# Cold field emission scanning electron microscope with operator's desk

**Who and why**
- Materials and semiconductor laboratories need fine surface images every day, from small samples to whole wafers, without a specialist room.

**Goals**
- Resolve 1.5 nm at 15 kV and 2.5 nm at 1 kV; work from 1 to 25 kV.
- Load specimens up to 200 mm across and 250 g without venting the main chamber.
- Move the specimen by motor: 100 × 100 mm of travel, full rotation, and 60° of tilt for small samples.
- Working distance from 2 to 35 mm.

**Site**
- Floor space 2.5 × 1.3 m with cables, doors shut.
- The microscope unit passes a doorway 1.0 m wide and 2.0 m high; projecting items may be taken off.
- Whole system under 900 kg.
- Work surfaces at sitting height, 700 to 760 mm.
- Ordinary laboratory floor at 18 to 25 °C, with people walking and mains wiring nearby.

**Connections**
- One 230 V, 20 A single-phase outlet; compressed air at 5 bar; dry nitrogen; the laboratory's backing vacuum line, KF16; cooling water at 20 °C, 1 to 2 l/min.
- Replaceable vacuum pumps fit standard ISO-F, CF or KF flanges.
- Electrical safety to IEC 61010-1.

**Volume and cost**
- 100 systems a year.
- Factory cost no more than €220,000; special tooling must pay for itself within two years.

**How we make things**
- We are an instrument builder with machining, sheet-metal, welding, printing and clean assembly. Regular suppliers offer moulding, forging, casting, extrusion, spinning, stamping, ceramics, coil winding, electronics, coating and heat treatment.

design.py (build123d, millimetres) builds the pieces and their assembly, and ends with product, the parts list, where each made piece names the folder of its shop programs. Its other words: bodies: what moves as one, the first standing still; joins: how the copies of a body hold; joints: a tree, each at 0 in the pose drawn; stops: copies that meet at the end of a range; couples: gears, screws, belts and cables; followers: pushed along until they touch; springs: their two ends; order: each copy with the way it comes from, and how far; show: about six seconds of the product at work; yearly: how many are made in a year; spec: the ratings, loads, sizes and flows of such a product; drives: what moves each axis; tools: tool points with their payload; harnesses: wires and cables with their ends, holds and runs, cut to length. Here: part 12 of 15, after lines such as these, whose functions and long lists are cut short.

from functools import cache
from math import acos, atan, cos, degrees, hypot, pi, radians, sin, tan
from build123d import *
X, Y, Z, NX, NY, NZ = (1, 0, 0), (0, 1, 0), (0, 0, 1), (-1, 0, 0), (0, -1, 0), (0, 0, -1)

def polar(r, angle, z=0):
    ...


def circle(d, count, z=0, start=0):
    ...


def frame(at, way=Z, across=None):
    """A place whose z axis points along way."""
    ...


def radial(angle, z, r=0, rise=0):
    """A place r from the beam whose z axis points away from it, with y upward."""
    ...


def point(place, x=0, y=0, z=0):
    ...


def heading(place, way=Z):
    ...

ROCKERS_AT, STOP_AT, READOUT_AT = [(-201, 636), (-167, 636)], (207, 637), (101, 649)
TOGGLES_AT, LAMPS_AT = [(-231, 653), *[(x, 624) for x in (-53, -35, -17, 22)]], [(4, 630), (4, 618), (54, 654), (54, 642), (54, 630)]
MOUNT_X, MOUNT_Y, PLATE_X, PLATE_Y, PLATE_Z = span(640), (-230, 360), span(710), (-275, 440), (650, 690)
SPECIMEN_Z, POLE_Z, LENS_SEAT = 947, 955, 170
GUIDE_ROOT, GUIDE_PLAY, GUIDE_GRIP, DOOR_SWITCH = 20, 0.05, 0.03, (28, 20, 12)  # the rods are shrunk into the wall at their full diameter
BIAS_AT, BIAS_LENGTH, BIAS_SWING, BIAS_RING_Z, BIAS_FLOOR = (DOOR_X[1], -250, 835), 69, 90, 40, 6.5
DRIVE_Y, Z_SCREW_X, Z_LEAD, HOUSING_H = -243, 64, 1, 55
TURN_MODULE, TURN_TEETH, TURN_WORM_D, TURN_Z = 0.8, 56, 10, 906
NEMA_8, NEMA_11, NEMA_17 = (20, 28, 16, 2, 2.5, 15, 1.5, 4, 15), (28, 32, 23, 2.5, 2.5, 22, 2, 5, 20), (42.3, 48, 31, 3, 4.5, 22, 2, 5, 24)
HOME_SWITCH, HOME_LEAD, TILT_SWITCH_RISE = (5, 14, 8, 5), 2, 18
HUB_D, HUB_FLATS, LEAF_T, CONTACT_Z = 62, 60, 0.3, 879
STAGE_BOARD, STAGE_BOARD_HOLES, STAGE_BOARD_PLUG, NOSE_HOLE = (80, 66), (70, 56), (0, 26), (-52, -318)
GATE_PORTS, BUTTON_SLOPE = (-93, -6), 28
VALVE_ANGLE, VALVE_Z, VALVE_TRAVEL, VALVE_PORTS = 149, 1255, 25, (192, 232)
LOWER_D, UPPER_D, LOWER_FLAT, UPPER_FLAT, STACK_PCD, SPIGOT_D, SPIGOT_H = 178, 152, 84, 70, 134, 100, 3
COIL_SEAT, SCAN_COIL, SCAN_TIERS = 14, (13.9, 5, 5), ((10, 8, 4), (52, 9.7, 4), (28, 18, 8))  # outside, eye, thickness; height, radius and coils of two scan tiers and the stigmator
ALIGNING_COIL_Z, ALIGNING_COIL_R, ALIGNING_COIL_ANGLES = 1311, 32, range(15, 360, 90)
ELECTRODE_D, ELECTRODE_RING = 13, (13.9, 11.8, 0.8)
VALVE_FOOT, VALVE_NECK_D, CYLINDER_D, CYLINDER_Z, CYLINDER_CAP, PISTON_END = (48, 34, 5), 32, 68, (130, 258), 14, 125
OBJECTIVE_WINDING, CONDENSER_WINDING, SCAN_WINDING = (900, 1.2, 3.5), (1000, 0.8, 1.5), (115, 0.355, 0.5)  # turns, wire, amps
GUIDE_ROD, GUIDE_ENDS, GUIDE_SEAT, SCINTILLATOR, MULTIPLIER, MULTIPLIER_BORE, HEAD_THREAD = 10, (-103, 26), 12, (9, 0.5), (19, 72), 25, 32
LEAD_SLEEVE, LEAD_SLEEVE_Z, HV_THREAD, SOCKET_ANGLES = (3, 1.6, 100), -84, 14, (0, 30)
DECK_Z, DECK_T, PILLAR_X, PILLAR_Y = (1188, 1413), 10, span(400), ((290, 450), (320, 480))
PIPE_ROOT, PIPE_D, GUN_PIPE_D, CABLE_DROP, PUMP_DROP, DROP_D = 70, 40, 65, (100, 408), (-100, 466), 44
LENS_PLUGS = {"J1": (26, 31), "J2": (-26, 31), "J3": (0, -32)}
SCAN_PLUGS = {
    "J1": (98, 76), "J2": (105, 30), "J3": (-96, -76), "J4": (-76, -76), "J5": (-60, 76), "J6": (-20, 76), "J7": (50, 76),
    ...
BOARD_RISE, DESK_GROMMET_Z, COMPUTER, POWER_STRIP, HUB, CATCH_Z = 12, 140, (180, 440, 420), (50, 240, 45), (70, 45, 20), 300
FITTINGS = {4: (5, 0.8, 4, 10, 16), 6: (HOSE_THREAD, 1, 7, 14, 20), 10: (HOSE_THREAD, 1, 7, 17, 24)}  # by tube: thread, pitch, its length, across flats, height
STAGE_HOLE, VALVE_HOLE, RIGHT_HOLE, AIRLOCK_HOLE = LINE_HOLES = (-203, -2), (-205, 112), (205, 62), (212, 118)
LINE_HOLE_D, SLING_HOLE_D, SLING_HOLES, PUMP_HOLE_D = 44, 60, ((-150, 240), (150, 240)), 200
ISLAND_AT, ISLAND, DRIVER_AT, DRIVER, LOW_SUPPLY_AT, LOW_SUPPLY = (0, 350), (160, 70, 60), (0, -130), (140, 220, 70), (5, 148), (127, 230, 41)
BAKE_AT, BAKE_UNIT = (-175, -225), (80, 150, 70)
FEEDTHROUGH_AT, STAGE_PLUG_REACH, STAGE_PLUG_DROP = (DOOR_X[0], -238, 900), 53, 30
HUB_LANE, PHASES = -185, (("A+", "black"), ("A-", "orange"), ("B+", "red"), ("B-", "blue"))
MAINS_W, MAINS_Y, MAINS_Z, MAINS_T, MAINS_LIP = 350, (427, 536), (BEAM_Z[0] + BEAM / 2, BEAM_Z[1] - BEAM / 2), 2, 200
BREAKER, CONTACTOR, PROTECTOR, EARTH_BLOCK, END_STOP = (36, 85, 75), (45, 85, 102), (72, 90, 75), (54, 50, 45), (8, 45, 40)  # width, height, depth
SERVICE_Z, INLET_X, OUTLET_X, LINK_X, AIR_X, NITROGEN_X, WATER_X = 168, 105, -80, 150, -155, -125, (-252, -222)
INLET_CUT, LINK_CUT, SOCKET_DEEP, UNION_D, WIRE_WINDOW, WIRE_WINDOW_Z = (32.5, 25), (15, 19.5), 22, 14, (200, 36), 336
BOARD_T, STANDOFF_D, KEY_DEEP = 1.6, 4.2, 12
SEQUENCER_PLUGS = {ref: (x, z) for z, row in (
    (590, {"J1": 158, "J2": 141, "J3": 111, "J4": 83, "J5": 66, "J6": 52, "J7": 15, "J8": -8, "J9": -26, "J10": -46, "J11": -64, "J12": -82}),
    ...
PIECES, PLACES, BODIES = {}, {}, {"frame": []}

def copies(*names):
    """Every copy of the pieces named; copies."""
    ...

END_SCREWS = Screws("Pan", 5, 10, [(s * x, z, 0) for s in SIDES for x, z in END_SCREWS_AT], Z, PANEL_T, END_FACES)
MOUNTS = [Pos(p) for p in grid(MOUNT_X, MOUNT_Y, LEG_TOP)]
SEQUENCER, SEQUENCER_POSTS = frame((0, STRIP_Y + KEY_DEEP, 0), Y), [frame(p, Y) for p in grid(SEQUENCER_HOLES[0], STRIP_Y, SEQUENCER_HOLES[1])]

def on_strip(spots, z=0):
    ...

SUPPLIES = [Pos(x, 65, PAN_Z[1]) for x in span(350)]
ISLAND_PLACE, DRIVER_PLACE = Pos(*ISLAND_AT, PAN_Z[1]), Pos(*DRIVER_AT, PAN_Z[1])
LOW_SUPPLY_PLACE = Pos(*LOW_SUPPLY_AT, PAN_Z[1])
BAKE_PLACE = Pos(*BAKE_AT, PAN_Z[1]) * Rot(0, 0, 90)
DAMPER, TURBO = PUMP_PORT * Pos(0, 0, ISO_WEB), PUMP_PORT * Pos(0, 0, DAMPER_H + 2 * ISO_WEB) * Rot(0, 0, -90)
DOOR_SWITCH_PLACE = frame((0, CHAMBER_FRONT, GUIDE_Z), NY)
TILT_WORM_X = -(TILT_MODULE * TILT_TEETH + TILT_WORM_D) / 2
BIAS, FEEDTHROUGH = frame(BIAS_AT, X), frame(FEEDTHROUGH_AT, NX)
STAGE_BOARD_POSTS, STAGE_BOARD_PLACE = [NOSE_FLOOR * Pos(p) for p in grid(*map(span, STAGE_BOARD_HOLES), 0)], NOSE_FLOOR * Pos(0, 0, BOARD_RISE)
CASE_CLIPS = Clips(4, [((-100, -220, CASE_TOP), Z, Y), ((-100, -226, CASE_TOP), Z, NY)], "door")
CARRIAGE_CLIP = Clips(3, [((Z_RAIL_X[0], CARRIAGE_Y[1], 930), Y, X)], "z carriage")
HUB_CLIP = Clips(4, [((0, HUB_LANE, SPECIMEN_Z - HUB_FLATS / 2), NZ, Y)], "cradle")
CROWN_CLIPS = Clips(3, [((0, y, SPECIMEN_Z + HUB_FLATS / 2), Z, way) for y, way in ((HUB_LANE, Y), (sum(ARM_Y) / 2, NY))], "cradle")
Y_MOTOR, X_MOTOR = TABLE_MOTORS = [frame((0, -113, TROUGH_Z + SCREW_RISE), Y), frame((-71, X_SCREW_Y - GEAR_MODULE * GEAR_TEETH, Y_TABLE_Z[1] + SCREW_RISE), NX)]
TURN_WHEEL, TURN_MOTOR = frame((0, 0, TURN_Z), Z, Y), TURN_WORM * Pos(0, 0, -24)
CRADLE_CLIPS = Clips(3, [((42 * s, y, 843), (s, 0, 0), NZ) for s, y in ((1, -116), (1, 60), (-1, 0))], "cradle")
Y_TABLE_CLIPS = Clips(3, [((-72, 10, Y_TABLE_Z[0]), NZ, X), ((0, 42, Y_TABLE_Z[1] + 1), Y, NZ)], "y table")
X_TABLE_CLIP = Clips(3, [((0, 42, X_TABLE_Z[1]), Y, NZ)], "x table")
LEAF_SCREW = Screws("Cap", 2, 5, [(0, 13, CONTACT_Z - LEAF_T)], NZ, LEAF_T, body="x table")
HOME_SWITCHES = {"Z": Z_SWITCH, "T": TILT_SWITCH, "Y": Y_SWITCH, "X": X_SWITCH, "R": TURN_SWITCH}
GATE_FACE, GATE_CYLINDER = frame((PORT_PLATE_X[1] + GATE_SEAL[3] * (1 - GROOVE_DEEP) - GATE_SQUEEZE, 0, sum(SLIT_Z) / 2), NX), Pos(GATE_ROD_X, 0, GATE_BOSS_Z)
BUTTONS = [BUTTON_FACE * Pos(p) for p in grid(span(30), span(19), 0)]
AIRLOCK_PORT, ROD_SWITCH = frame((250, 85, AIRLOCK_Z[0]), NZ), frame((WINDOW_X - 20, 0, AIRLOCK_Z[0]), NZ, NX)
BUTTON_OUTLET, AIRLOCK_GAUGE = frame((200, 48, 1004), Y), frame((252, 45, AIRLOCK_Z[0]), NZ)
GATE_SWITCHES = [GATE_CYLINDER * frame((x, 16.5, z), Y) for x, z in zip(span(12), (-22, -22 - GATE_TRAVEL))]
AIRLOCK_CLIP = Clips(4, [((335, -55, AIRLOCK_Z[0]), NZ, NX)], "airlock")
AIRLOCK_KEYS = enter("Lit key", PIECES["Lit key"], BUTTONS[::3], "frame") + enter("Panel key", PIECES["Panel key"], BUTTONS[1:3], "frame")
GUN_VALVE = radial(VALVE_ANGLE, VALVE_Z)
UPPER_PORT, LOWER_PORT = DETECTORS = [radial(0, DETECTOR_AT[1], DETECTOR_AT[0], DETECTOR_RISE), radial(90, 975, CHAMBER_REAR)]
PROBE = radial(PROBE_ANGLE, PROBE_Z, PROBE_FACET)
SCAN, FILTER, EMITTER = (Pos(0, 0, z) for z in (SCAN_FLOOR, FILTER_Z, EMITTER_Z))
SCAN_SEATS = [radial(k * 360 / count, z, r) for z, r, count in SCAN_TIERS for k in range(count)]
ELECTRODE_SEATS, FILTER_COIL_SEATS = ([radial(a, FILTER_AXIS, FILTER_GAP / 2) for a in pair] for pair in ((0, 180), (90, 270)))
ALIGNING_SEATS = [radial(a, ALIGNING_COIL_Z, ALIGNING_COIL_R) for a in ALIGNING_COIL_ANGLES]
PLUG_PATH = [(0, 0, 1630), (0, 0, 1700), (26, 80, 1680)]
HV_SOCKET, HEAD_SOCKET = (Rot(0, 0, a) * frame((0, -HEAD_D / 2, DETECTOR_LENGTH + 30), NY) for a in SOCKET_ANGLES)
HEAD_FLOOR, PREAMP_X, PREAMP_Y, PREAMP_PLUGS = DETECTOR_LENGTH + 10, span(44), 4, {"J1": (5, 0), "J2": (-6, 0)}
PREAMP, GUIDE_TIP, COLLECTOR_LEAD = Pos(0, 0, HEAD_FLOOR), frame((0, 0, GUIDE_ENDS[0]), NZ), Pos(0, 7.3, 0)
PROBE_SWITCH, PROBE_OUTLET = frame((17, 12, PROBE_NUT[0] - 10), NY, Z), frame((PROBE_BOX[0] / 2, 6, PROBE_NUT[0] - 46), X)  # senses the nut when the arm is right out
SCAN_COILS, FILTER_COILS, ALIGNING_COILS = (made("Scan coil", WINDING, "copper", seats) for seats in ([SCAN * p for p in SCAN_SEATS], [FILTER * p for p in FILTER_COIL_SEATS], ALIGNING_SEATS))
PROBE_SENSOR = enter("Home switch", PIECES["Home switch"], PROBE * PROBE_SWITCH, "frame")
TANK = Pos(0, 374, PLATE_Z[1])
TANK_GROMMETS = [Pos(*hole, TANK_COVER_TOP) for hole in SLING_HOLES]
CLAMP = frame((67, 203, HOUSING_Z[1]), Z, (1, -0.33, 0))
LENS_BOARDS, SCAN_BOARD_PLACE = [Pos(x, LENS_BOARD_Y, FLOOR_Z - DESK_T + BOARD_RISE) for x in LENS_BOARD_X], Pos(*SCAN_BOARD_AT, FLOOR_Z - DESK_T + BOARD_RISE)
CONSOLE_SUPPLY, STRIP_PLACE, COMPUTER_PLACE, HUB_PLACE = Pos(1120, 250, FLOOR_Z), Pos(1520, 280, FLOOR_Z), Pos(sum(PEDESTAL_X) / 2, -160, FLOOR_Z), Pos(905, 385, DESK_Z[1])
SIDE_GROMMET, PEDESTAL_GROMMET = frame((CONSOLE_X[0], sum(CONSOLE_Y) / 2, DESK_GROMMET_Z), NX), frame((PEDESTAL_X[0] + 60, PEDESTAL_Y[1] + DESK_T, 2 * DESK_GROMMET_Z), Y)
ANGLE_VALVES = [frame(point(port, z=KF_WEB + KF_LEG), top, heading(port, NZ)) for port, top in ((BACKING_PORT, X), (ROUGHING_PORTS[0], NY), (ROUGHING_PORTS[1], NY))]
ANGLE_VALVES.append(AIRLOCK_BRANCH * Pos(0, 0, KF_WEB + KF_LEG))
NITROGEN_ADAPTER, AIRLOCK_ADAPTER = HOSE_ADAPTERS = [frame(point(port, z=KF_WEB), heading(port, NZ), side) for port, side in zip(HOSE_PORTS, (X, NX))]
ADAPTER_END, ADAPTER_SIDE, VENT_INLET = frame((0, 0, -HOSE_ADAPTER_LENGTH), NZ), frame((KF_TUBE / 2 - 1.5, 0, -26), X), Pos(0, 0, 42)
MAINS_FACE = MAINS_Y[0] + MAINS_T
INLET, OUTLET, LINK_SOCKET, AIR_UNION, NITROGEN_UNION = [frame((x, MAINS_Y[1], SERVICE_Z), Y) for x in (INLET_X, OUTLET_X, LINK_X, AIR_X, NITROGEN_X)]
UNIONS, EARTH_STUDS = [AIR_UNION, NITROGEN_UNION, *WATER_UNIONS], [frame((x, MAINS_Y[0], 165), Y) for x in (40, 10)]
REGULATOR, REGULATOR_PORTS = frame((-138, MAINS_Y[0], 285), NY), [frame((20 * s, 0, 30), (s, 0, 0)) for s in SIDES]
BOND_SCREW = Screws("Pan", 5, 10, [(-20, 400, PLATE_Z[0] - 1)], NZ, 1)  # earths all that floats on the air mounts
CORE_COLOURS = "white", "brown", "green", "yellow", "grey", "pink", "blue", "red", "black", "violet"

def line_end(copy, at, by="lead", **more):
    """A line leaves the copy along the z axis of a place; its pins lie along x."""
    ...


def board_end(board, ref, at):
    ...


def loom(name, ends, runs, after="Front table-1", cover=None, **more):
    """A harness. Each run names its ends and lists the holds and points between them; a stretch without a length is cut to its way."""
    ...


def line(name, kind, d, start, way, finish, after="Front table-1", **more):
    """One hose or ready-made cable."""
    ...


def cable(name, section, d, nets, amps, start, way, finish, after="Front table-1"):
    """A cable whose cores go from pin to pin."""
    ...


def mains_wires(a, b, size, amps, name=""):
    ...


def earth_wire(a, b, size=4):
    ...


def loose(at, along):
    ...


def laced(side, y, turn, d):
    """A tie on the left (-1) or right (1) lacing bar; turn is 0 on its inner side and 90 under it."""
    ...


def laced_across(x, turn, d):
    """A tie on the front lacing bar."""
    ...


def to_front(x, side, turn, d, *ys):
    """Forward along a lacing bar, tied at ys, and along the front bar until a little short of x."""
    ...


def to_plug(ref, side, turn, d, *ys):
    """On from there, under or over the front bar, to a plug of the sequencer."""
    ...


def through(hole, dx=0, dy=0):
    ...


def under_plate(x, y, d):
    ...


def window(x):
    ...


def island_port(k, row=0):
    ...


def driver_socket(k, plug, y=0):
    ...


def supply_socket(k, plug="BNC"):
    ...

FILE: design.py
def terminals(copy, size, side, x=0, deep=32, pitch=18, row=X):
    """Screw terminals on the upper (1) or lower (-1) side of a device on a rail."""
    name, number = copy.rsplit("-", 1)
    return line_end(copy, PLACES[name][int(number) - 1] * frame((x, side * size[1] / 2, deep), (0, side, 0), row), "ferrule", pitch=pitch)


def jumpers(name, net, side, *devices):
    """Live and neutral, looped from each device on the rail to the next."""
    ends = {copy: terminals(copy, BREAKER, side, deep=40) for copy in devices}
    arch = lambda copy: Vector(*ends[copy]["at"]) + Vector(0, 0, side * 22)
    runs = [[a, 70, tuple(arch(a) * 0.85 + arch(b) * 0.15), tuple(arch(a) * 0.15 + arch(b) * 0.85), b] for a, b in zip(devices, devices[1:])]
    return loom(name, ends, runs, "Filter regulator-1", wires=[wire for a, b in zip(devices, devices[1:]) for wire in mains_wires(a, b, 4, 17.4, net)])


def earth_way(k, side):
    return terminals("Earth block-1", EARTH_BLOCK, side, 13.5 * k - 20, 22)


def earth_stud(k, way):
    return line_end(f"Earth stud-{k + 1}", frame(point(EARTH_STUDS[k], z=MAINS_T), way, Y), "ring M6")


def socket_back(copy, at, by, **more):
    return line_end(copy, at * frame((0, 0, -SOCKET_DEEP), NZ), by, **more)


def mains_feed(name, k, amps, way, load):
    """From a branch breaker and the earth block through the plate's window to a supply."""
    breaker = terminals(f"Branch breaker-{k}", BREAKER, -1, deep=40)
    fork = loose(window(breaker["at"][0])[1], Y)
    runs = [[fork, *way, "load"], ["breaker", (breaker["at"][0], MAINS_FACE + 30, WIRE_WINDOW_Z + 10), fork], ["earth", (breaker["at"][0], MAINS_FACE + 14, WIRE_WINDOW_Z - 6), fork]]
    wires = mains_wires("breaker", "load", 1.5, amps, f" {name}") + earth_wire("earth.1", "load.3", 1.5)
    return loom(f"{name} feed", {"breaker": breaker, "earth": earth_way(k, 1), "load": load}, runs, cover="grey sleeve", wires=wires)


def protector_way(k):
    return terminals("Circuit protector-1", PROTECTOR, 1, 12 * k - 30, 42, 7, Z)


def low_voltage(name, k, section, d, amps, way, load, after="Front table-1"):
    start = protector_way(k)
    return cable(f"{name} power", section, d, ("+24V", "GND"), amps, start, [(start["at"][0], MAINS_FACE + 32, WIRE_WINDOW_Z - 9), *window(start["at"][0]), *way], load, after)


def sequencer(ref):
    x, z = SEQUENCER_PLUGS[ref]
    return {**board_end("Sequencer board-1", ref, SEQUENCER * Pos(-x, z, 0)), "keyed": f"marked {ref}"}


def signal(name, ref, d, start, way, side, turn, *ys, section="0.14 grey", after="Front table-1", **plug):
    """From a valve, pump, gauge or switch to the sequencer."""
    return cable(name, section, d, SEQUENCER_NETS[ref], 0.3, start, [*way, *to_plug(ref, side, turn, d, *ys)], {**sequencer(ref), **plug}, after)


def switch_leads(axis, side):
    """The leads of a home switch leave its tail (0) or a side."""
    at = frame((0, side * HOME_SWITCH[2] / 2, 2.5), (0, side, 0)) if side else frame((-HOME_SWITCH[0], 0, 2.5), NX)
    return line_end(f"Home switch-{list(HOME_SWITCHES).index(axis) + 1}", HOME_SWITCHES[axis] * at)


def cored(kind, d, a, b, nets, amps):
    """One cable of a harness, pin to pin."""
    return {"kind": f"{len(nets)}x{kind} cable", "d": d, "from": a, "to": b, "cores": [[net, str(k + 1), str(k + 1), CORE_COLOURS[k], amps] for k, net in enumerate(nets)]}


def mains_cord(kind, a, b, name, amps, first=1):
    """A sheathed cord of a harness: live, neutral and earth from pin first on."""
    cores = [[net, str(first + k), str(k + 1), colour, amps] for k, (net, colour) in enumerate(((f"L {name}", "brown"), (f"N {name}", "blue"), ("PE", "green-yellow")))]
    return {"kind": f"3x0.75 {kind} cable", "d": 5.7, "from": a, "to": b, "cores": cores}


def bush(at, angle, r=11):
    """In through a cable bush, so far off its middle."""
    return [point(at, *polar(r, angle, z)) for z in (22, -22)]


def to_floor(y, d):
    """Out of the cabinet under its right panel."""
    return [(345, y, 300), (384, y, 180), (386, y, 75), (440, y, d / 2 + 8)]


def scan_plug(ref):
    return {**board_end("Scan board-1", ref, SCAN_BOARD_PLACE * Pos(*SCAN_PLUGS[ref], 0)), "fitted_in_place": True, "keyed": f"marked {ref}"}


def lens_plug(k, ref):
    return {**board_end(f"Lens board-{k + 1}", ref, LENS_BOARDS[k] * Pos(*LENS_PLUGS[ref], 0)), "fitted_in_place": True, "keyed": f"marked {k + 1} {ref}"}


def above(end, high, dx=0, dy=0):
    return tuple(Vector(*end["at"]) + Vector(dx, dy, high))


def hop(a, b, high):
    """An arch between two ends that point up."""
    return [tuple(Vector(*a["at"]) * share + Vector(*b["at"]) * (1 - share) + Vector(0, 0, high)) for share in (0.82, 0.18)]


def round_the_beam(way, names, r):
    """Runs on from a way, counter-clockwise on a circle of r about the beam, with a branch to each deflector."""
    runs, last = [], None
    for name in names:
        out, z = Vector(*DEFLECTORS[name]["out"]), DEFLECTORS[name]["at"][2]
        spoke = out.rotate(Axis.Z, -degrees(6 / r))
        fork = loose(point(Pos(spoke * r), z=z), point(Pos(Vector(Z).cross(spoke))))
        way = [*way, point(Pos((last + spoke).normalized() * r), z=z)] if last else way
        runs += [[*way, fork["at"], name]] if name == names[-1] else [[*way, fork], [fork, name]]
        way, last = [fork], spoke
    return runs


def in_series(k, coils):
    """The wires of the scan board's channel k, through its coils and back. A tap between the scan tiers lets a relay cut out the upper one."""
    plug_pins = {net: f"{end}.{n + 1}" for end, ref in (("deflection", "J8"), ("aligning", "J15")) for n, net in enumerate(SCAN_NETS[ref])}
    out, tap, back = (f"{COIL_CHANNELS[k]}_{word}" for word in ("OUT", "TAP", "BACK"))
    nets = [out, *(tap if n == 2 and tap in plug_pins else f"{COIL_CHANNELS[k]} link {n}" for n in range(1, len(coils))), back]
    pins = [plug_pins[out], *(f"{coil}.{pin}" for coil in coils for pin in (1, 2)), plug_pins[back]]
    links = [*zip(nets, pins[::2], pins[1::2]), *([(tap, plug_pins[tap], f"{coils[2]}.1")] if tap in plug_pins else [])]
    return [[*link, f"AWG28 PTFE {CORE_COLOURS[k]}", SCAN_WINDING[2]] for link in links]


def round_the_column(coils, way):
    """Runs from the aligning fork round the monitor section, counter-clockwise (1) or clockwise (-1), with a branch into each coil's pocket."""
    runs, start, angle, r, z = [], ALIGNING_FORK, 90, UPPER_D / 2 + 2.2, ALIGNING_LEAD_Z
    for coil in coils:
        seat = ALIGNING_COIL_ANGLES[ALIGNING_COILS.index(coil)]
        goal = angle + way * (way * (seat - angle) % 360 - 6)
        fork = loose(point(Pos(polar(r, goal, z))), point(Pos(polar(1, goal + 90))))
        arc = [start, *(polar(r, a, z) for a in range(angle + 12 * way, goal - 4 * way, 12 * way))]
        runs += [[*arc, fork["at"], polar(r - 9, seat, z), coil]] if coil == coils[-1] else [[*arc, fork], [fork, polar(r - 9, seat, z), coil]]
        start, angle = fork, goal
    return runs


def detector_leads(k):
    """In a detector's head, the high voltages have a potted receptacle and leads of their own."""
    at, n, sleeve = DETECTORS[k], k + 1, point(COLLECTOR_LEAD)[1]
    way, fork = lambda *points: [point(at, *p) for p in points], loose(point(at, 0, -9.5, HEAD_FLOOR), heading(at))
    plugs = {ref: {**board_end(f"Preamp board-{n}", ref, at * PREAMP * Pos(*spot, 0)), "fitted_in_place": True} for ref, spot in PREAMP_PLUGS.items()}
    wires = lambda start, ref, amps: [[net, f"{start}.{pin + 1}", f"{ref}.{pin + 1}", f"AWG28 PTFE {CORE_COLOURS[pin]}", amps] for pin, net in enumerate(PREAMP_NETS[ref])]
    signals = loom(f"Detector signal leads {n}", {"socket": line_end(f"Detector socket-{n}", at * HEAD_SOCKET * frame((0, 0, -9), NZ), "solder", pitch=1.5), "J1": plugs["J1"]},
                   [["socket", *way((8, -14, 143), (5, -3, 141)), "J1"]], f"Detector socket-{n}", wires=wires("socket", "J1", 0.01))
    return signals, loom(f"Detector leads {n}", {
        "socket": line_end(f"High voltage socket-{n}", at * HV_SOCKET * frame((0, 0, -10), NZ), "solder", pitch=5),
        "multiplier": line_end(f"Photomultiplier-{n}", at * Pos(0, -6, GUIDE_ENDS[1] + MULTIPLIER[1]), pitch=3),
        "ring": line_end(f"Collector ring-{n}", at * COLLECTOR_LEAD * Pos(0, -0.4, GUIDE_ENDS[0] + 6), "weld"), "J2": plugs["J2"],
    }, [
        ["socket", *way((0, -14, 133)), fork], [fork, *way((-5, -11, 134), (-7, -5, 141)), "J2"], [fork, "multiplier"],
        [fork, *way((6, -9, 102), (11, 0, 85), (8, 7.5, 65), (0, 11, 42), (0, 10.8, 27), *((0, sleeve, z) for z in (17, 0, LEAD_SLEEVE_Z - 1))), "ring"],
    ], f"Detector socket-{n}", wires=wires("multiplier", "J2", 0.001), cables=[
        {"kind": f"1x0.08 {colour} PTFE high-voltage cable 18 kV", "d": 1.3, "from": "socket", "to": end, "cores": [[net, a, b, colour, 0.001]]}
        for net, a, end, b, colour in (("Cathode", "1", "multiplier", "3", "blue"), ("Collector", "2", "ring", "1", "red"))
    ])


def strip_outlet(k, plug="C13"):
    return line_end("Power strip-1", STRIP_PLACE * Pos(0, 40 * k - 100, POWER_STRIP[2]), plug)


def computer_port(x, z, plug):
    return line_end("Computer-1", COMPUTER_PLACE * frame((x, COMPUTER[1] / 2, z), Y), plug)


def onto_desk(angle, x):
    """Out of the pedestal's back and over the desk's rear edge."""
    inner, outer = bush(PEDESTAL_GROMMET, angle, 13)[::-1]
    return [inner, outer, (outer[0] - 5, 535, outer[2] + 70), (x + 15, 525, 670), (x, 480, 748)]


BOOT_END = frame(PLUG_PATH[2], Vector(PLUG_PATH[2]) - Vector(PLUG_PATH[1]))
SOLDER_CUPS = FEEDTHROUGH * frame((0, 0, -6), NZ)
GUN_SOCKET = Pos(CABLE_DROP[0], CABLE_DROP[1] - 5, PLATE_Z[1] + 185)
VALVE_NETS = "GUN_VALVE", "GATE", "BACKING", "ROUGHING", "VENT", "LOCK_PUMP"
KEY_NETS = ("KEY_OPEN", "GND", "+24V", "LAMP_OPEN"), ("KEY_EVAC", "GND", "+24V", "LAMP_EVAC"), ("KEY_CLOSE", "GND"), ("KEY_AIR", "GND")
SEQUENCER_NETS = {
    "J1": ("+24V", "GND"), "J2": ("LINK_A", "LINK_B", "GND"), "J3": sum(KEY_NETS, ()), "J4": ("GATE_SHUT", "GND", "GATE_OPEN", "GND"), "J5": ("+24V", "GND", "ROD_OUT"),
    "J6": ("+24V", "GUN_PERMIT"), "J7": ("+24V", *VALVE_NETS), "J8": ("+24V", "LOCK_VENT"), "J9": ("+24V", "TURBO_RUN", "TURBO_UP", "GND"),
    "J10": ("+24V", "GND", "CHAMBER_P"), "J11": ("+24V", "GND", "BYPASS_P"), "J12": ("RESET", "GND"),
    "J13": ("+24V", "GND", "AIRLOCK_P"), "J14": ("DOOR_SHUT", "DETECTOR_PERMIT"), "J15": ("DOOR_SHUT", "STAGE_PERMIT", "LIFT_PERMIT"), "J16": ("+24V", "DOOR_SHUT"),
    "J17": ("ION_1_P", "ION_2_P", "ION_3_P", "GND"), "J18": ("VALVE_SHUT", "VALVE_OPEN", "GND"), "J19": ("PROBE_OUT", "GND"),
}
STAGE_BOARD_NETS = "+24V", "GND", "STAGE_A", "STAGE_B", "SWITCH_FEED", *(f"HOME_{axis}" for axis in HOME_SWITCHES)
COIL_CHANNELS = "SCAN_X", "SCAN_Y", "STIG_A", "STIG_B", "FILTER", "ALIGN_X", "ALIGN_Y"
LENS_NETS = {"J1": ("+24V", "GND"), "J2": ("COIL_OUT", "COIL_BACK"), "J3": ("GND", "SCK", "MOSI", "SELECT")}
PREAMP_NETS = {"J1": ("+12V", "GND", "VIDEO"), "J2": ("ANODE", "GND")}
SCAN_NETS = {
    "J1": ("+24V", "GND"), "J3": SEQUENCER_NETS["J2"], "J4": ("+24V", "GND", "LINK_A", "LINK_B"), **{f"J{5 + k}": ("GND", "SCK", "MOSI", f"LENS_{k + 1}") for k in range(3)},
    "J8": tuple(f"{channel}_{side}" for channel in (*COIL_CHANNELS[:5], "FIELD") for side in ("OUT", "BACK")), "J9": ("+12V", "HEATER"),
    "J15": (*(f"{channel}_{side}" for channel in COIL_CHANNELS[5:] for side in ("OUT", "BACK")), "SCAN_X_TAP", "SCAN_Y_TAP"),
    "J10": ("+12V", "GND"), "J11": ("BEAM", "GND"), "J12": ("+12V", "GND", "VIDEO_3"), "J13": ("VIDEO_1", "VIDEO_2", "GND"),
}
KEY_FORK, GATE_FORK, COIL_FORK = loose(point(BUTTON_OUTLET, z=-12), Y), loose((205, 45, 748), Y), loose((25, MAINS_FACE + 14, 496), X)
STOP_WAY, ROCKER_TIE = to_front(170, 1, 150, 6, 340, 220, 100, -5, -130), laced_across(-140, 180, 5)

# Supplies: mains 230 V 20 A by inlet, isolator and C20 breaker. A C6 breaker feeds the coils of both contactors through the emergency stop and the two rockers.
# The first contactor feeds the ion pump supply and the bake controller (C6; 1.3 A and 3.7 A) and the 24 V 21 A supply (C6); behind it the second feeds the desk's outlet (C6).
# 24 V by the circuit protector: detector supply 2 A (+10 kV, -1.5 kV 1 mA), gun supply 6 A (-30 kV 0.2 mA), sequencer 2 A, stage driver 6 A, turbo pump 10 A.
# Air 5 bar by the filter-regulator and the valve island; nitrogen 0.2 bar to the chamber's and the airlock's vent valves.
# Stage driver: tilt and Z motors by their cables; X, Y and rotation motors by the stage cable, the feedthrough and the stage leads;
# five home switches by the stage leads and the stage board, which answers on the stage cable.
# Sequencer, a cable each: desk link, airlock keys, gate switches, rod switch, gun permit, valve island, airlock vent valve, turbo pump, three gauges, reset button,
# door switch, detector permit, stage permits, ion pump pressures, gun valve switches, backscatter switch.
# The door switch feeds the detector's and the stage's permits: with the door open, bias and collectors are off and discharged, and the stage only jogs, at a third of its current.
# Valve island: gun valve and gate by two hoses each; backing, roughing, vent and airlock valves and the four air mounts by one each.
# Detector supply: specimen bias by two cables, the bias lead and the contact leaf; each detector by two cables and its leads; the backscatter detector by its high-voltage cable.
# Gun supply: the gun by the gun cable, unless the cap switch is open. The ion pump loom: three pumps from their supply; their heaters and two bake sockets from the bake controller.
# Desk: its outlet feeds the power strip through the desk's rocker; that feeds computer, monitor, camera adapter and the console's 24 V supply.
# Console supply: three lens boards (3.5 A and twice 1.5 A to the lens coils, by the column loom) and the scan board, each behind its own fuse.
# Scan board: scan, stigmator and aligning coils and aperture heater by the column loom; the filter's coils and electrodes by that, their feedthrough and the filter leads;
# beam monitor and backscatter amplifier by the signal loom;
# a cable each to the lens boards, the knob panel, the sequencer, the detector supply's video socket and the computer.
# The computer's USB sockets (5 V) feed the mouse and, through the hub, the keyboard.
# Camera adapter: the chamber monitor, and through it the chamber camera. Water 1 to 2 l/min by two hoses through the objective's cooling pipe.
MAINS_HARNESSES = [
    loom("Inlet wires", {"inlet": socket_back("Mains inlet-1", INLET, "spade 6.3", pitch=10), "isolator": terminals("Isolator-1", BREAKER, -1), "stud": earth_stud(0, X)}, [
        ["inlet", (INLET_X, 475, 178), (112, 461, 230), "isolator"], ["inlet", (INLET_X - 5, 465, 165), (80, 436, 165), "stud"],
    ], "Filter regulator-1", wires=mains_wires("inlet", "isolator", 4, 17.4) + earth_wire("inlet.3", "stud.1")),
    loom("Earth link", {"stud": earth_stud(1, NX), "block": earth_way(1, -1)}, [["stud", (-22, 436, 174), (-29, 450, 205), "block"]], "Filter regulator-1", wires=earth_wire("stud.1", "block.1")),
    jumpers("Isolator links", " isolated", 1, "Isolator-1", "Main breaker-1"),
    jumpers("Breaker links", " fused", -1, "Main breaker-1", "Branch breaker-1", "Contactor-1"),
    jumpers("Contactor links", " switched", 1, "Contactor-1", "Branch breaker-2", "Branch breaker-3", "Contactor-2"),
    loom("Desk links", {"contactor": terminals("Contactor-2", CONTACTOR, -1), "breaker": terminals("Branch breaker-4", BREAKER, 1)}, [
        ["contactor", (-108, 461, 358), (-84, 461, 322), "breaker"],
    ], "Filter regulator-1", wires=mains_wires("contactor", "breaker", 4, 6, " desk switched")),
    loom("Outlet wires", {"outlet": socket_back("Desk outlet-1", OUTLET, "spade 6.3", pitch=10), "breaker": terminals("Branch breaker-4", BREAKER, -1), "earth": earth_way(3, -1)}, [
        ["outlet", (OUTLET_X - 1, 472, 172), (OUTLET_X - 1, 461, 190), "breaker"], ["outlet", (OUTLET_X + 4, 472, 170), (-58, 452, 198), "earth"],
    ], "Filter regulator-1", wires=mains_wires("breaker", "outlet", 1.5, 6, " desk") + earth_wire("earth.1", "outlet.3", 1.5)),
    mains_feed("Low voltage", 2, 2.6, [(-38, 300, 300), (-38, 252, 225)], line_end("Low voltage supply-1", LOW_SUPPLY_PLACE * Pos(-42, 102, LOW_SUPPLY[2]), "ferrule", pitch=9.5)),
    mains_feed("Ion pump", 3, 5, [(-100, 375, 322), (-148, 325, 284)], line_end("Ion pump supply-1", SUPPLIES[0] * frame((25, 200, 150), Y), "ferrule", pitch=9.5)),
    loom("Bake feed", {
        "a": line_end("Ion pump supply-1", SUPPLIES[0] * frame((-50, -200, 150), NY), "ferrule", pitch=9.5), "b": line_end("Bake controller-1", BAKE_PLACE * Pos(0, 50, BAKE_UNIT[2]), "ferrule", pitch=9.5),
    }, [["a", (-225, -185, 281), (-225, -221, 250), "b"]], cables=[mains_cord("grey", "a", "b", "Ion pump", 3.7)]),
    loom("Plate bond", {"block": earth_way(0, 1), "plate": line_end(BOND_SCREW.copies[0], frame(point(BOND_SCREW.seats[0], z=-1), NY, NZ), "ring M5")}, [
        ["block", (-16, 448, 322), *window(-16), (-18, 360, 420), (-20, 335, 560), (-20, 355, 635), "plate"],
    ], wires=earth_wire("block.1", "plate.1")),
    loom("Stop circuit", {
        "breaker": terminals("Branch breaker-1", BREAKER, 1, deep=40),
        **{f"coil {k}": terminals(f"Contactor-{k}", CONTACTOR, 1, 8, 14, 10) for k in (1, 2)},
        "stop": line_end("Stop body-1", PLACES["Stop body"][0] * frame((0, 0, -42), NZ), "spade 2.8", pitch=8),
        **{f"rocker {k + 1}": line_end(f"Rocker switch-{k + 1}", at * frame((0, 0, -22), NZ), "spade 6.3", pitch=11) for k, at in enumerate(on_strip(ROCKERS_AT))},
    }, [
        [COIL_FORK, (150, 443, 496), (215, 430, 496), *STOP_WAY],
        [COIL_FORK, (2, 443, 491), "coil 1"], [COIL_FORK, (-100, 443, 497), (-118, 443, 488), "coil 2"], [COIL_FORK, (8, 449, 500), (12, 466, 501), (38, 469, 495), "breaker"],
        [STOP_WAY[-1], (192, -290, 552), (198, -308, 595), (STOP_AT[0], -322, 631), "stop"], [STOP_WAY[-1], *(laced_across(x, 180, 5) for x in (80, -10)), ROCKER_TIE],
        *[[ROCKER_TIE, (x + 6, -300, 570), (x, -335, 628), f"rocker {k + 1}"] for k, (x, _) in enumerate(ROCKERS_AT)],
    ], cover="grey sleeve", wires=[[net, a, b, f"0.75 mm2 {colour}", 0.1] for net, a, b, colour in (
        ("L coils", "breaker.1", "stop.1", "brown"), ("Run", "stop.2", "rocker 1.1", "red"), ("Run", "rocker 1.1", "rocker 2.1", "red"),
        ("Pumps on", "rocker 1.2", "coil 1.1", "orange"), ("Desk on", "rocker 2.2", "coil 2.1", "violet"),
        ("N coils", "breaker.2", "coil 1.2", "blue"), ("N coils", "coil 1.2", "coil 2.2", "blue"),
    )]),
]
LOW_VOLTAGE_HARNESSES = [
    loom("Protector feed", {"protector": protector_way(3), "supply": line_end("Low voltage supply-1", LOW_SUPPLY_PLACE * Pos(20, 102, LOW_SUPPLY[2]), "ferrule", pitch=9.5)}, [
        ["protector", (21, 461, 327), *window(21), (23, 300, 300), (25, 252, 225), "supply"],
    ], wires=[["+24V", "supply.1", "protector.1", "4 mm2 red", 20], ["GND", "supply.2", "protector.2", "4 mm2 black", 20]]),
    low_voltage("Sequencer", 0, "0.25 grey", 4.2, 1, [(170, 365, 420), *to_plug("J1", 1, 105, 4.2, 260, 120, -20, -110)], sequencer("J1")),
    low_voltage("Detector supply", 1, "0.75 grey", 5.6, 1.7, [(90, 350, 290), (135, 315, 222)], line_end("Detector supply-1", SUPPLIES[1] * frame((-35, 200, 80), Y), "pluggable 5.08 2")),
    low_voltage("Gun supply", 2, "0.75 grey", 5.6, 4.2, [(120, 365, 420), laced(1, 315, 0, 5.6), (215, 255, 560), *through(SLING_HOLES[1], -10, 8)[::-1], (128, 272, 750)],
                line_end("Gun supply-1", TANK * frame((125, -45, 70), NY), "pluggable 5.08 2"), "Gun supply-1"),
    low_voltage("Stage driver", 4, "0.75 grey", 5.6, 5, [(12, 300, 310), (20, 130, 250), (10, -5, 268)], driver_socket(1, "pluggable 5.08 2", 95)),
    low_voltage("Turbo pump", 5, "1.5 grey", 6.9, 7.5, [(-20, 280, 325), (-65, 110, 320), (-79, 35, 330)], line_end("Turbo pump-1", TURBO * Pos(20, -79, 198), "M12 4", amps=12, mm2=1.5)),
    signal("Desk link", "J2", 4, socket_back("Link socket-1", LINK_SOCKET, "RJ45"), [(160, 462, 170), (205, 425, 200), (250, 375, 420)], 1, 65, 275, 130, -12, -100, section="0.14 grey screened"),
    signal("Rod switch cable", "J5", 4, line_end("Rod switch-1", ROD_SWITCH * frame((7.5, 0, 3.5), X)), [
        (345, -12, 889), AIRLOCK_CLIP.hold(), (350, -100, 868), (400, -122, 790), (432, -110, 725), (445, -80, 520), (450, -30, 150), (425, 5, 45), (386, 20, 75), (384, 25, 190), (300, 30, 400), (258, 15, 495),
    ], 1, 25, -40, -90, section="0.14 black"),
    signal("Gun permit cable", "J6", 3.6, line_end("Gun supply-1", TANK * frame((100, -45, 70), NY), "pluggable 3.81 2"), [
        (108, 275, 750), *through(SLING_HOLES[1], -8, -8), (200, 215, 550),
    ], 1, -15, 150, 10, -80, after="Gun supply-1"),
    signal("Valve island cable", "J7", 4.7, line_end("Valve island-1", ISLAND_PLACE * Pos(-45, -24, ISLAND[2]), "D-sub 9"), [(-70, 322, 320), (-225, 310, 420)], -1, 110, 240, 130, 30, -70),
    signal("Vent valve cable", "J8", 3.6, line_end("Vent valve-1", AIRLOCK_ADAPTER * ADAPTER_SIDE * frame((9.5, 0, 20), X)), [(-150, 285, 536), (-215, 280, 530)], -1, 65, 225, 120, 20, -85),
    signal("Turbo control cable", "J9", 4, line_end("Turbo pump-1", TURBO * Pos(-20, -79, 198), "M8 4"), [(-100, -25, 345), (-190, -40, 370), (-250, -60, 480)], -1, 20, -105),
    signal("Chamber gauge cable", "J10", 4, line_end("Chamber gauge-1", PLACES["Chamber gauge"][0] * frame((19, 0, -66), X), "RJ45"), [
        (-105, 135, 548), (-185, 165, 545), (-245, 150, 530),
    ], -1, -25, 105, -10, -120, section="0.14 grey screened"),
    signal("Airlock gauge cable", "J13", 4, line_end("Airlock gauge-1", AIRLOCK_GAUGE * Pos(0, 0, 45), "M8 3"), [
        (250, 54, 792), (232, 92, 756), *through(AIRLOCK_HOLE, 13, -9), (224, 75, 622), under_plate(215, 10, 4), under_plate(215, -150, 4), (212, -235, 585),
    ], 1, -152, section="0.14 grey screened"),
    signal("Detector permit cable", "J14", 3.6, line_end("Detector supply-1", SUPPLIES[1] * Pos(30, -170, 110), "pluggable 3.81 2"), [(205, -125, 340), (195, -255, 500)], 1, 65),
    signal("Stage permit cable", "J15", 3.6, driver_socket(1, "pluggable 3.81 3", -80), [(25, -215, 300), (130, -245, 480), (120, -268, 532)], 1, 105),
    cable("Door switch cable", "0.14 grey", 3.6, SEQUENCER_NETS["J16"], 0.05, line_end("Door switch-1", DOOR_SWITCH_PLACE * frame((0, -DOOR_SWITCH[1] / 2, DOOR_SWITCH[2] / 2), NY)), [
        (0, -196, 712), (0, -208, 696), {"by": "tape", "on": "Isolation plate-1", "at": (0, -245, PLATE_Z[1] + 1.8), "along": Y}, (0, -283, 686), (1, -296, 650), (3, -302, 595), (3, -335, 573),
    ], sequencer("J16"), "Door switch-1"),
    signal("Ion pressure cable", "J17", 4, line_end("Ion pump supply-1", SUPPLIES[0] * Pos(45, -180, 180), "D-sub 9"), [(-130, -135, 410), (-135, -258, 505)], -1, 145, section="0.14 grey screened"),
    signal("Gun valve cable", "J18", 3.6, line_end("Valve cylinder-1", GUN_VALVE * frame((CYLINDER_D / 2 - 4, 0, sum(VALVE_PORTS) / 2), X)), [
        (-214, 58, 1225), (-226, 68, 1160), (-216, 78, 1000), (-200, 78, 880), *through(VALVE_HOLE, 4, -10), (-238, 85, 560),
    ], -1, -65, 40, -55, -140),
    signal("Probe switch cable", "J19", 3.2, line_end(PROBE_SENSOR[0], PROBE * PROBE_SWITCH * frame((-HOME_SWITCH[0], 0, 2.5), NX)), [
        *(point(PROBE * PROBE_OUTLET, z=z) for z in (-8, 0, 8)), point(PROBE, 58, 8, 160), point(PROBE, 45, 20, 80), point(PROBE, 0, 22, 58), (-165, 195, 950), *bush(TANK_GROMMETS[0], 330, 14), *through(SLING_HOLES[0], -20, 0), (-205, 205, 612), (-245, 100, 560),
    ], -1, -105, 55, -45, section="0.14 black", fitted_in_place=True),
    cable("Reset button cable", "0.14 grey", 3.2, SEQUENCER_NETS["J12"], 0.01, line_end("Select button-1", on_strip(TOGGLES_AT)[0] * frame((0, 0, -KEY_DEEP), NZ), "solder"), [
        (-226, -345, 650), (-180, -322, 640), (-110, -335, 600),
    ], {**sequencer("J12"), "keyed": "red housing"}),
    loom("Airlock key cable", {"board": {**sequencer("J3"), "fitted_in_place": True}, **{f"key {k + 1}": line_end(copy, at * frame((5.9, 0, 3 - KEY_DEEP), X)) for k, (copy, at) in enumerate(zip(AIRLOCK_KEYS, [*BUTTONS[::3], *BUTTONS[1:3]]))}}, [
        [KEY_FORK, (200, 75, 1004), (198, 128, 992), (192, 138, 900), (200, 126, 770), *through(AIRLOCK_HOLE, -10, 8), (235, 100, 560), *to_plug("J3", 1, -60, 4.5, 40, -60), "board"],
        *[[KEY_FORK, *way, f"key {k + 1}"] for k, way in enumerate(([(203, 18, 999), (214, 0, 1001)], [], [(193, 18, 1002), (196, 0, 1008)], [(211, 30, 1003)]))],
    ], cover="grey sleeve", wires=[[net, f"board.{n + 1}", f"key {k + 1}.{pin + 1}", f"AWG28 {CORE_COLOURS[n % 10]}", 0.02]
                                   for n, (k, pin, net) in enumerate((k, pin, net) for k, nets in enumerate(KEY_NETS) for pin, net in enumerate(nets))]),
    loom("Gate switch leads", {"board": sequencer("J4"), **{f"switch {k + 1}": line_end("Gate cylinder-1", at * Pos(0, -8, 4)) for k, at in enumerate(GATE_SWITCHES)}}, [
        [GATE_FORK, (208, 90, 735), *through(AIRLOCK_HOLE, 0, -14), (240, 85, 560), *to_plug("J4", 1, -100, 3, 25, -120), "board"],
        [GATE_FORK, (201, 32, 765), (199, 33, 800), "switch 1"], [GATE_FORK, "switch 2"],
    ], cover="sleeve", wires=[[net, f"board.{n + 1}", f"switch {n // 2 + 1}.{n % 2 + 1}", f"AWG28 {CORE_COLOURS[n]}", 0.01] for n, net in enumerate(SEQUENCER_NETS["J4"])]),
]
STAGE_HARNESSES = [
    line("Stage cable", "grey robot cable", 10, line_end("Stage plug-1", FEEDTHROUGH * frame((0, -STAGE_PLUG_DROP, STAGE_PLUG_REACH), NY), "mould"), [
        1100, (-180, -228, 775), (-195, -150, 748), (-203, -50, 765), *through(STAGE_HOLE), (-110, -60, 440),
    ], driver_socket(0, "M23 19")),
    cable("Stage board cable", "0.14 grey", 5.4, STAGE_BOARD_NETS, 0.1, line_end("Stage plug-1", FEEDTHROUGH * frame((0, -14, 34), NY), "mould"), [
        (-156, -242, 825), (-148, -272, 794), (-105, -310, 792), (-66, -318, 793), (-49, -320, 810), (-43, -326, 842), (-31, -342, 856),
    ], board_end("Stage board-1", "J1", STAGE_BOARD_PLACE * Pos(*STAGE_BOARD_PLUG, 0)), "Stage plug-1"),
    *[line(f"{axis} motor cable", "black robot cable", 4, line_end(f"Door motor-{k + 1}", frame((x, DRIVE_Y, 1108), out)), [
        200, (4 + 16 * k, -228, 1085), (-8, -218, 1036 - 6 * k), (-40, -217, 1029 - 6 * k), (-68, -223, 1026 - 6 * k), CASE_CLIPS.hold(k),
        1115 + 25 * k, (-140, -212 - 6 * k, 1012), (-165 - 8 * k, -180, 960), (-185 - 8 * k, -130, 800), (-188 - 28 * k, -45, 765), *through(STAGE_HOLE, 14 - 28 * k), (-80 + 20 * k, -60, 440),
    ], {**driver_socket(k + 1, "M12 4"), "fitted_in_place": True}) for k, (axis, x, out) in enumerate((("Tilt", TILT_WORM_X + NEMA_17[0] / 2, X), ("Z", Z_SCREW_X - NEMA_17[0] / 2, NX)))],

    loom("Stage leads", {
        "wall": line_end("Stage feedthrough-1", SOLDER_CUPS, "solder", pins={str(k + 1): point(SOLDER_CUPS, *p) for k, p in enumerate(circle(12, 14) + circle(7, 8))}),
        "bias": line_end("Bias feedthrough-1", frame(point(BIAS, x=1, z=-23), Y), "solder", after="Bias feedthrough-1"),
        "leaf": line_end("Contact leaf-1", frame((-8, 10.75, CONTACT_Z - LEAF_T - 0.5), NX), "solder", after=LEAF_SCREW.copies[0]),
        "Y motor": line_end("Table motor-1", Y_MOTOR * frame((0, 0, -NEMA_11[1]), NZ)),
        "X motor": line_end("Table motor-2", X_MOTOR * frame((0, NEMA_11[0] / 2, -26), Y)),
        "R motor": line_end("Turn motor-1", frame((-47, point(TURN_MOTOR)[1] + NEMA_8[0] / 2, TURN_Z), Y)),
        **{f"{axis} switch": switch_leads(axis, side) for axis, side in zip(HOME_SWITCHES, (0, 0, 1, -1, 1))},
    }, [
        ["wall", 190, (-98, -222, 898), (-85, HUB_LANE, 880), (-50, HUB_LANE, 885), HUB_CLIP.hold()],
        ["wall", 95, (-98, -228, 902), (-96, -210, 898), (-84, -206, 896), (-76, -215, 912), CARRIAGE_CLIP.hold()],
        [CARRIAGE_CLIP.hold(), "Z switch"], [CARRIAGE_CLIP.hold(), (-74, -212, 946), (-66, -201, 948), "T switch"],
        ["bias", 265, (86, -215, 838), (80, -195, 880), (70, HUB_LANE, 945), (35, HUB_LANE, 980), CROWN_CLIPS.hold(0),
         (-24, HUB_LANE, 971), (-34, HUB_LANE, SPECIMEN_Z), (-24, HUB_LANE, 922), HUB_CLIP.hold()],
        [HUB_CLIP.hold(), 110, (22, -183, 895), (8, -168, 856), "Y motor"],
        [HUB_CLIP.hold(), 125, (25, -175, 923), (35, -164, 947), (25, -152, 971), CROWN_CLIPS.hold(1), 155, (-55, -130, 978), (-58, -102, 945), "X motor"],
        [HUB_CLIP.hold(), 140, (32, -178, 895), (46, -158, 852), CRADLE_CLIPS.hold(0), CRADLE_CLIPS.hold(1),
         200, (42, 86, 843), (0, 90, 843), (-42, 86, 843), CRADLE_CLIPS.hold(2),
         140, (-46, -35, 843), (-58, -50, 852), (-70, -35, 863), Y_TABLE_CLIPS.hold(0),
         110, (-68, 44, 866), Y_TABLE_CLIPS.hold(1), 130, (38, 48, 875), (52, 50, 885), (38, 48, 896), X_TABLE_CLIP.hold(), 65, (-36, 52, 900), "R motor"],
        [CRADLE_CLIPS.hold(0), "Y switch"],
        [Y_TABLE_CLIPS.hold(0), (-75, -2, 863), (-83, -5, 870), "X switch"],
        [X_TABLE_CLIP.hold(), (-24, 45, 892), (-27, 30, 891), (-27, -10, 894), (-20, -29, 898), "R switch"],
        [X_TABLE_CLIP.hold(), (-23, 45, 890), (-26, 30, 888), (-26, 14, 883), (-19, 10.75, 878.5), "leaf"],
    ], "Specimen stub-1", wires=[
        *[[f"{axis} {phase}", f"wall.{4 * k + n + 1}", f"{axis} motor.{n + 1}", f"AWG28 PTFE {colour}", 0.67] for k, axis in enumerate("XYR") for n, (phase, colour) in enumerate(PHASES)],
        *[[net, f"wall.{13 + 2 * k + n}", f"{axis} switch.{n + 1}", f"AWG30 PTFE {CORE_COLOURS[n]}", 0.01] for k, axis in enumerate(HOME_SWITCHES) for n, net in enumerate(("SWITCH_FEED", f"HOME_{axis}"))],
        ["Bias", "bias.1", "leaf.1", "AWG26 PTFE violet", 0.001],
    ]),
]
HIGH_VOLTAGE_HARNESSES = [
    line("Gun cable", "grey high-voltage cable", 18, line_end("High voltage plug-1", BOOT_END, "mould"), [
        135, {"by": "Cable saddle-1", "at": point(CLAMP, z=9), "along": heading(CLAMP, Y)},
        970, (92, 300, 1652), (99, 375, 1622), (*CABLE_DROP, 1540), (*CABLE_DROP, DECK_Z[1]), (*CABLE_DROP, DECK_Z[0]),
    ], line_end("Gun supply-1", GUN_SOCKET, "mould"), "Cable saddle-1"),
    *[line(f"Bias cable {k + 1}", "black coax", 3.5, line_end("Bias feedthrough-1", BIAS * Pos(4 * k - 2, 0, BIAS_LENGTH + 6)), [
        1160, (245, -250 + 6 * k, 828), (277, -243 + 6 * k, 778), (258, -200, 739 + 5 * k), (215 - 8 * k, -70, 752), (205 - 8 * k, -10, 718), *through(RIGHT_HOLE, -8 * k, -10),
    ], {**supply_socket(k), "fitted_in_place": True}) for k in range(2)],
    line("Upper detector cable", "black high-voltage cable", 7, line_end("High voltage socket-1", UPPER_PORT * HV_SOCKET * Pos(0, 0, 2), "push-pull"), [
        1020, (252, 50, 1095), (205, 140, 1030), (200, 152, 900), (205, 110, 770), *through(RIGHT_HOLE, 0, 12),
    ], supply_socket(2, "push-pull")),
    line("Lower detector cable", "black high-voltage cable", 7, line_end("High voltage socket-2", LOWER_PORT * HV_SOCKET * Pos(0, 0, 2), "push-pull"), [
        890, (40, 262, 860), (150, 190, 862), (186, 140, 820), (190, 100, 760), *through(RIGHT_HOLE, -12, 8),
    ], supply_socket(3, "push-pull")),
    cable("Upper signal cable", "0.14 black screened", 4, PREAMP_NETS["J1"], 0.01, line_end("Detector socket-1", UPPER_PORT * HEAD_SOCKET * Pos(0, 0, 2), "push-pull 3"), [
        (256, 58, 1132), (243, 95, 1085), (212, 146, 1030), (210, 156, 900), (216, 105, 770), *through(RIGHT_HOLE, 9, 13), (212, 20, 430),
    ], supply_socket(-2, "push-pull 3")),
    cable("Lower signal cable", "0.14 black screened", 4, PREAMP_NETS["J1"], 0.01, line_end("Detector socket-2", LOWER_PORT * HEAD_SOCKET * Pos(0, 0, 2), "push-pull 3"), [
        (-42, 285, 876), (5, 240, 856), (140, 182, 858), (178, 140, 820), (182, 95, 760), *through(RIGHT_HOLE, -2, 1), (196, 32, 430),
    ], {**supply_socket(-1, "push-pull 3"), "keyed": "red ring"}),
]
HOSES = [
    line("Air inlet hose", "blue PU hose", 6, socket_back("Bulkhead union-1", AIR_UNION, "fitting"), [
        (-168, 478, 170), (-210, 435, 210), (-198, 400, 276),
    ], line_end("Filter regulator-1", REGULATOR * REGULATOR_PORTS[0], "fitting")),
    line("Air supply hose", "blue PU hose", 6, line_end("Filter regulator-1", REGULATOR * REGULATOR_PORTS[1], "fitting"), [(-72, 390, 280), (-47, 376, 240)], island_port(0, 1)),
    *[line(f"Mount hose {k + 1}", "blue PU hose", 4, line_end(f"Air mount-{k + 1}", mount * frame((-side * 44, 0, 30), (-side, 0, 0)), "fitting"), [
        *([(side * 245, MOUNT_Y[0] + 12, 585), laced(side, -115, -150, 4), laced(side, 200, -150, 4), (side * 235, 290, 500)] if k % 2 == 0 else [(side * 225, MOUNT_Y[1], 570)]),
        (side * 110 + 18, 365, 400), (18 * k - 9, 374, 260),
    ], island_port(2 + k, 1)) for k, (mount, side) in enumerate(zip(MOUNTS, (-1, -1, 1, 1)))],
    *[line(f"Gun valve hose {k + 1}", "white PU hose", 4, line_end("Valve cylinder-1", GUN_VALVE * frame((5, 41, r), X), "fitting"), [
        (-200 - 32 * k, 52 + 24 * k, 1268), (-226 - 14 * k, 76 + 12 * k, 1170), (-216, 86 + 8 * k, 1000), (-200, 86 + 8 * k, 880),
        *through(VALVE_HOLE, -6 * k), (-240, 135, 560), laced(-1, 180 + 8 * k, -65 - 40 * k, 4), (-215, 290, 500), (-70 + 18 * k, 345, 340),
    ], island_port(k)) for k, r in enumerate(VALVE_PORTS)],
    *[line(f"Gate hose {k + 1}", "white PU hose", 4, line_end("Gate cylinder-1", GATE_CYLINDER * radial(0, z, 20), "fitting"), [
        (262 + 8 * k, 25, 752 + 55 * k), (232, 58 + 8 * k, 748 + 12 * k), *through(RIGHT_HOLE, 14, 6 * k - 3),
        (245, 110, 565), laced(1, 180 + 8 * k, -65 - 40 * k, 4), (200, 290, 490), (20 + 18 * k, 345, 340),
    ], island_port(2 + k)) for k, z in enumerate(GATE_PORTS)],
    *[line(f"{name} valve hose", "white PU hose", 4, line_end(f"Angle valve-{k + 1}", ANGLE_VALVES[k] * Pos(0, 0, 99), "fitting"), [*way, (18 * port - 45, 340, 290)], island_port(port))
      for k, (name, port, way) in enumerate((
          ("Backing", 6, [(135, 160, 455), (115, 270, 390)]),
          ("Roughing", -1, [(-195, -78, 440), (-170, -30, 385), (-110, 220, 360)]),
          ("Vent", 4, [(-268, -82, 598), (-240, -60, 560), laced(-1, 0, 155, 4), laced(-1, 160, 155, 4), (-235, 270, 430), (-60, 315, 370)]),
          ("Airlock", 5, [(25, 262, 452)]),
      ))],
    line("Nitrogen hose", "white PU hose", 6, socket_back("Bulkhead union-2", NITROGEN_UNION, "fitting"), [
        (-145, 470, 155), (-215, 435, 175), (-250, 385, 420), laced(-1, 310, 0, 6), (-262, 250, 570), (-282, 200, 603),
    ], line_end("Hose fitting 6-1", NITROGEN_ADAPTER * ADAPTER_END * Pos(0, 0, FITTINGS[6][4]), "fitting")),
    line("Airlock vent hose", "white PU hose", 4, line_end("Hose fitting 4-1", NITROGEN_ADAPTER * ADAPTER_SIDE * Pos(0, 0, FITTINGS[4][4]), "fitting"), [
        (-232, 135, 603), (-222, 190, 580), (-200, 245, 540),
    ], line_end("Vent valve-1", AIRLOCK_ADAPTER * ADAPTER_SIDE * VENT_INLET, "fitting")),
    line("Airlock pumping hose", "black PU hose", 10, line_end("Hose fitting 10-1", AIRLOCK_ADAPTER * ADAPTER_END * Pos(0, 0, FITTINGS[10][4]), "fitting"), [
        (-100, 247, 615), (-55, 235, 626), (70, 190, 600), (175, 135, 595), *through(AIRLOCK_HOLE, 4, 2)[::-1], (222, 112, 770), (248, 88, 835),
    ], line_end("Hose fitting 10-2", AIRLOCK_PORT * Pos(0, 0, FITTINGS[10][4]), "fitting")),
]
DEFLECTORS = {
    **{coil: line_end(coil, at * seat * Pos(0, 4.5, SCAN_COIL[2]), "solder", pitch=1, after=coils[-1])
       for coils, at, seats in ((SCAN_COILS, SCAN, SCAN_SEATS), (FILTER_COILS, FILTER, FILTER_COIL_SEATS)) for coil, seat in zip(coils, seats)},
    **{copy: line_end(copy, FILTER * seat * Pos(0, 5.7, ELECTRODE_RING[2] + 0.5), "weld", after=FILTER_COILS[-1]) for copy, seat in zip(copies("Filter electrode"), ELECTRODE_SEATS)},
    **{coil: line_end(coil, seat * Pos(0, -4.5, SCAN_COIL[2]), "solder", pitch=1, after=ALIGNING_COILS[-1]) for coil, seat in zip(ALIGNING_COILS, ALIGNING_SEATS)},
}
LOWER_CHAIN, UPPER_CHAIN, STIGMATOR_CHAIN = ([SCAN_COILS[k] for k in chain] for chain in ((2, 3, 0, 1), (6, 7, 4, 5), (11, 12, 13, 14, 15, 8, 9, 10)))
FILTER_CHAIN = [FILTER_COILS[0], "Filter electrode-2", FILTER_COILS[1], "Filter electrode-1"]
FILTER_NETS, FILTER_WIRES = SCAN_NETS["J8"][8:], (("AWG28 PTFE grey", SCAN_WINDING[2]), ("AWG28 PTFE pink", 0.001))
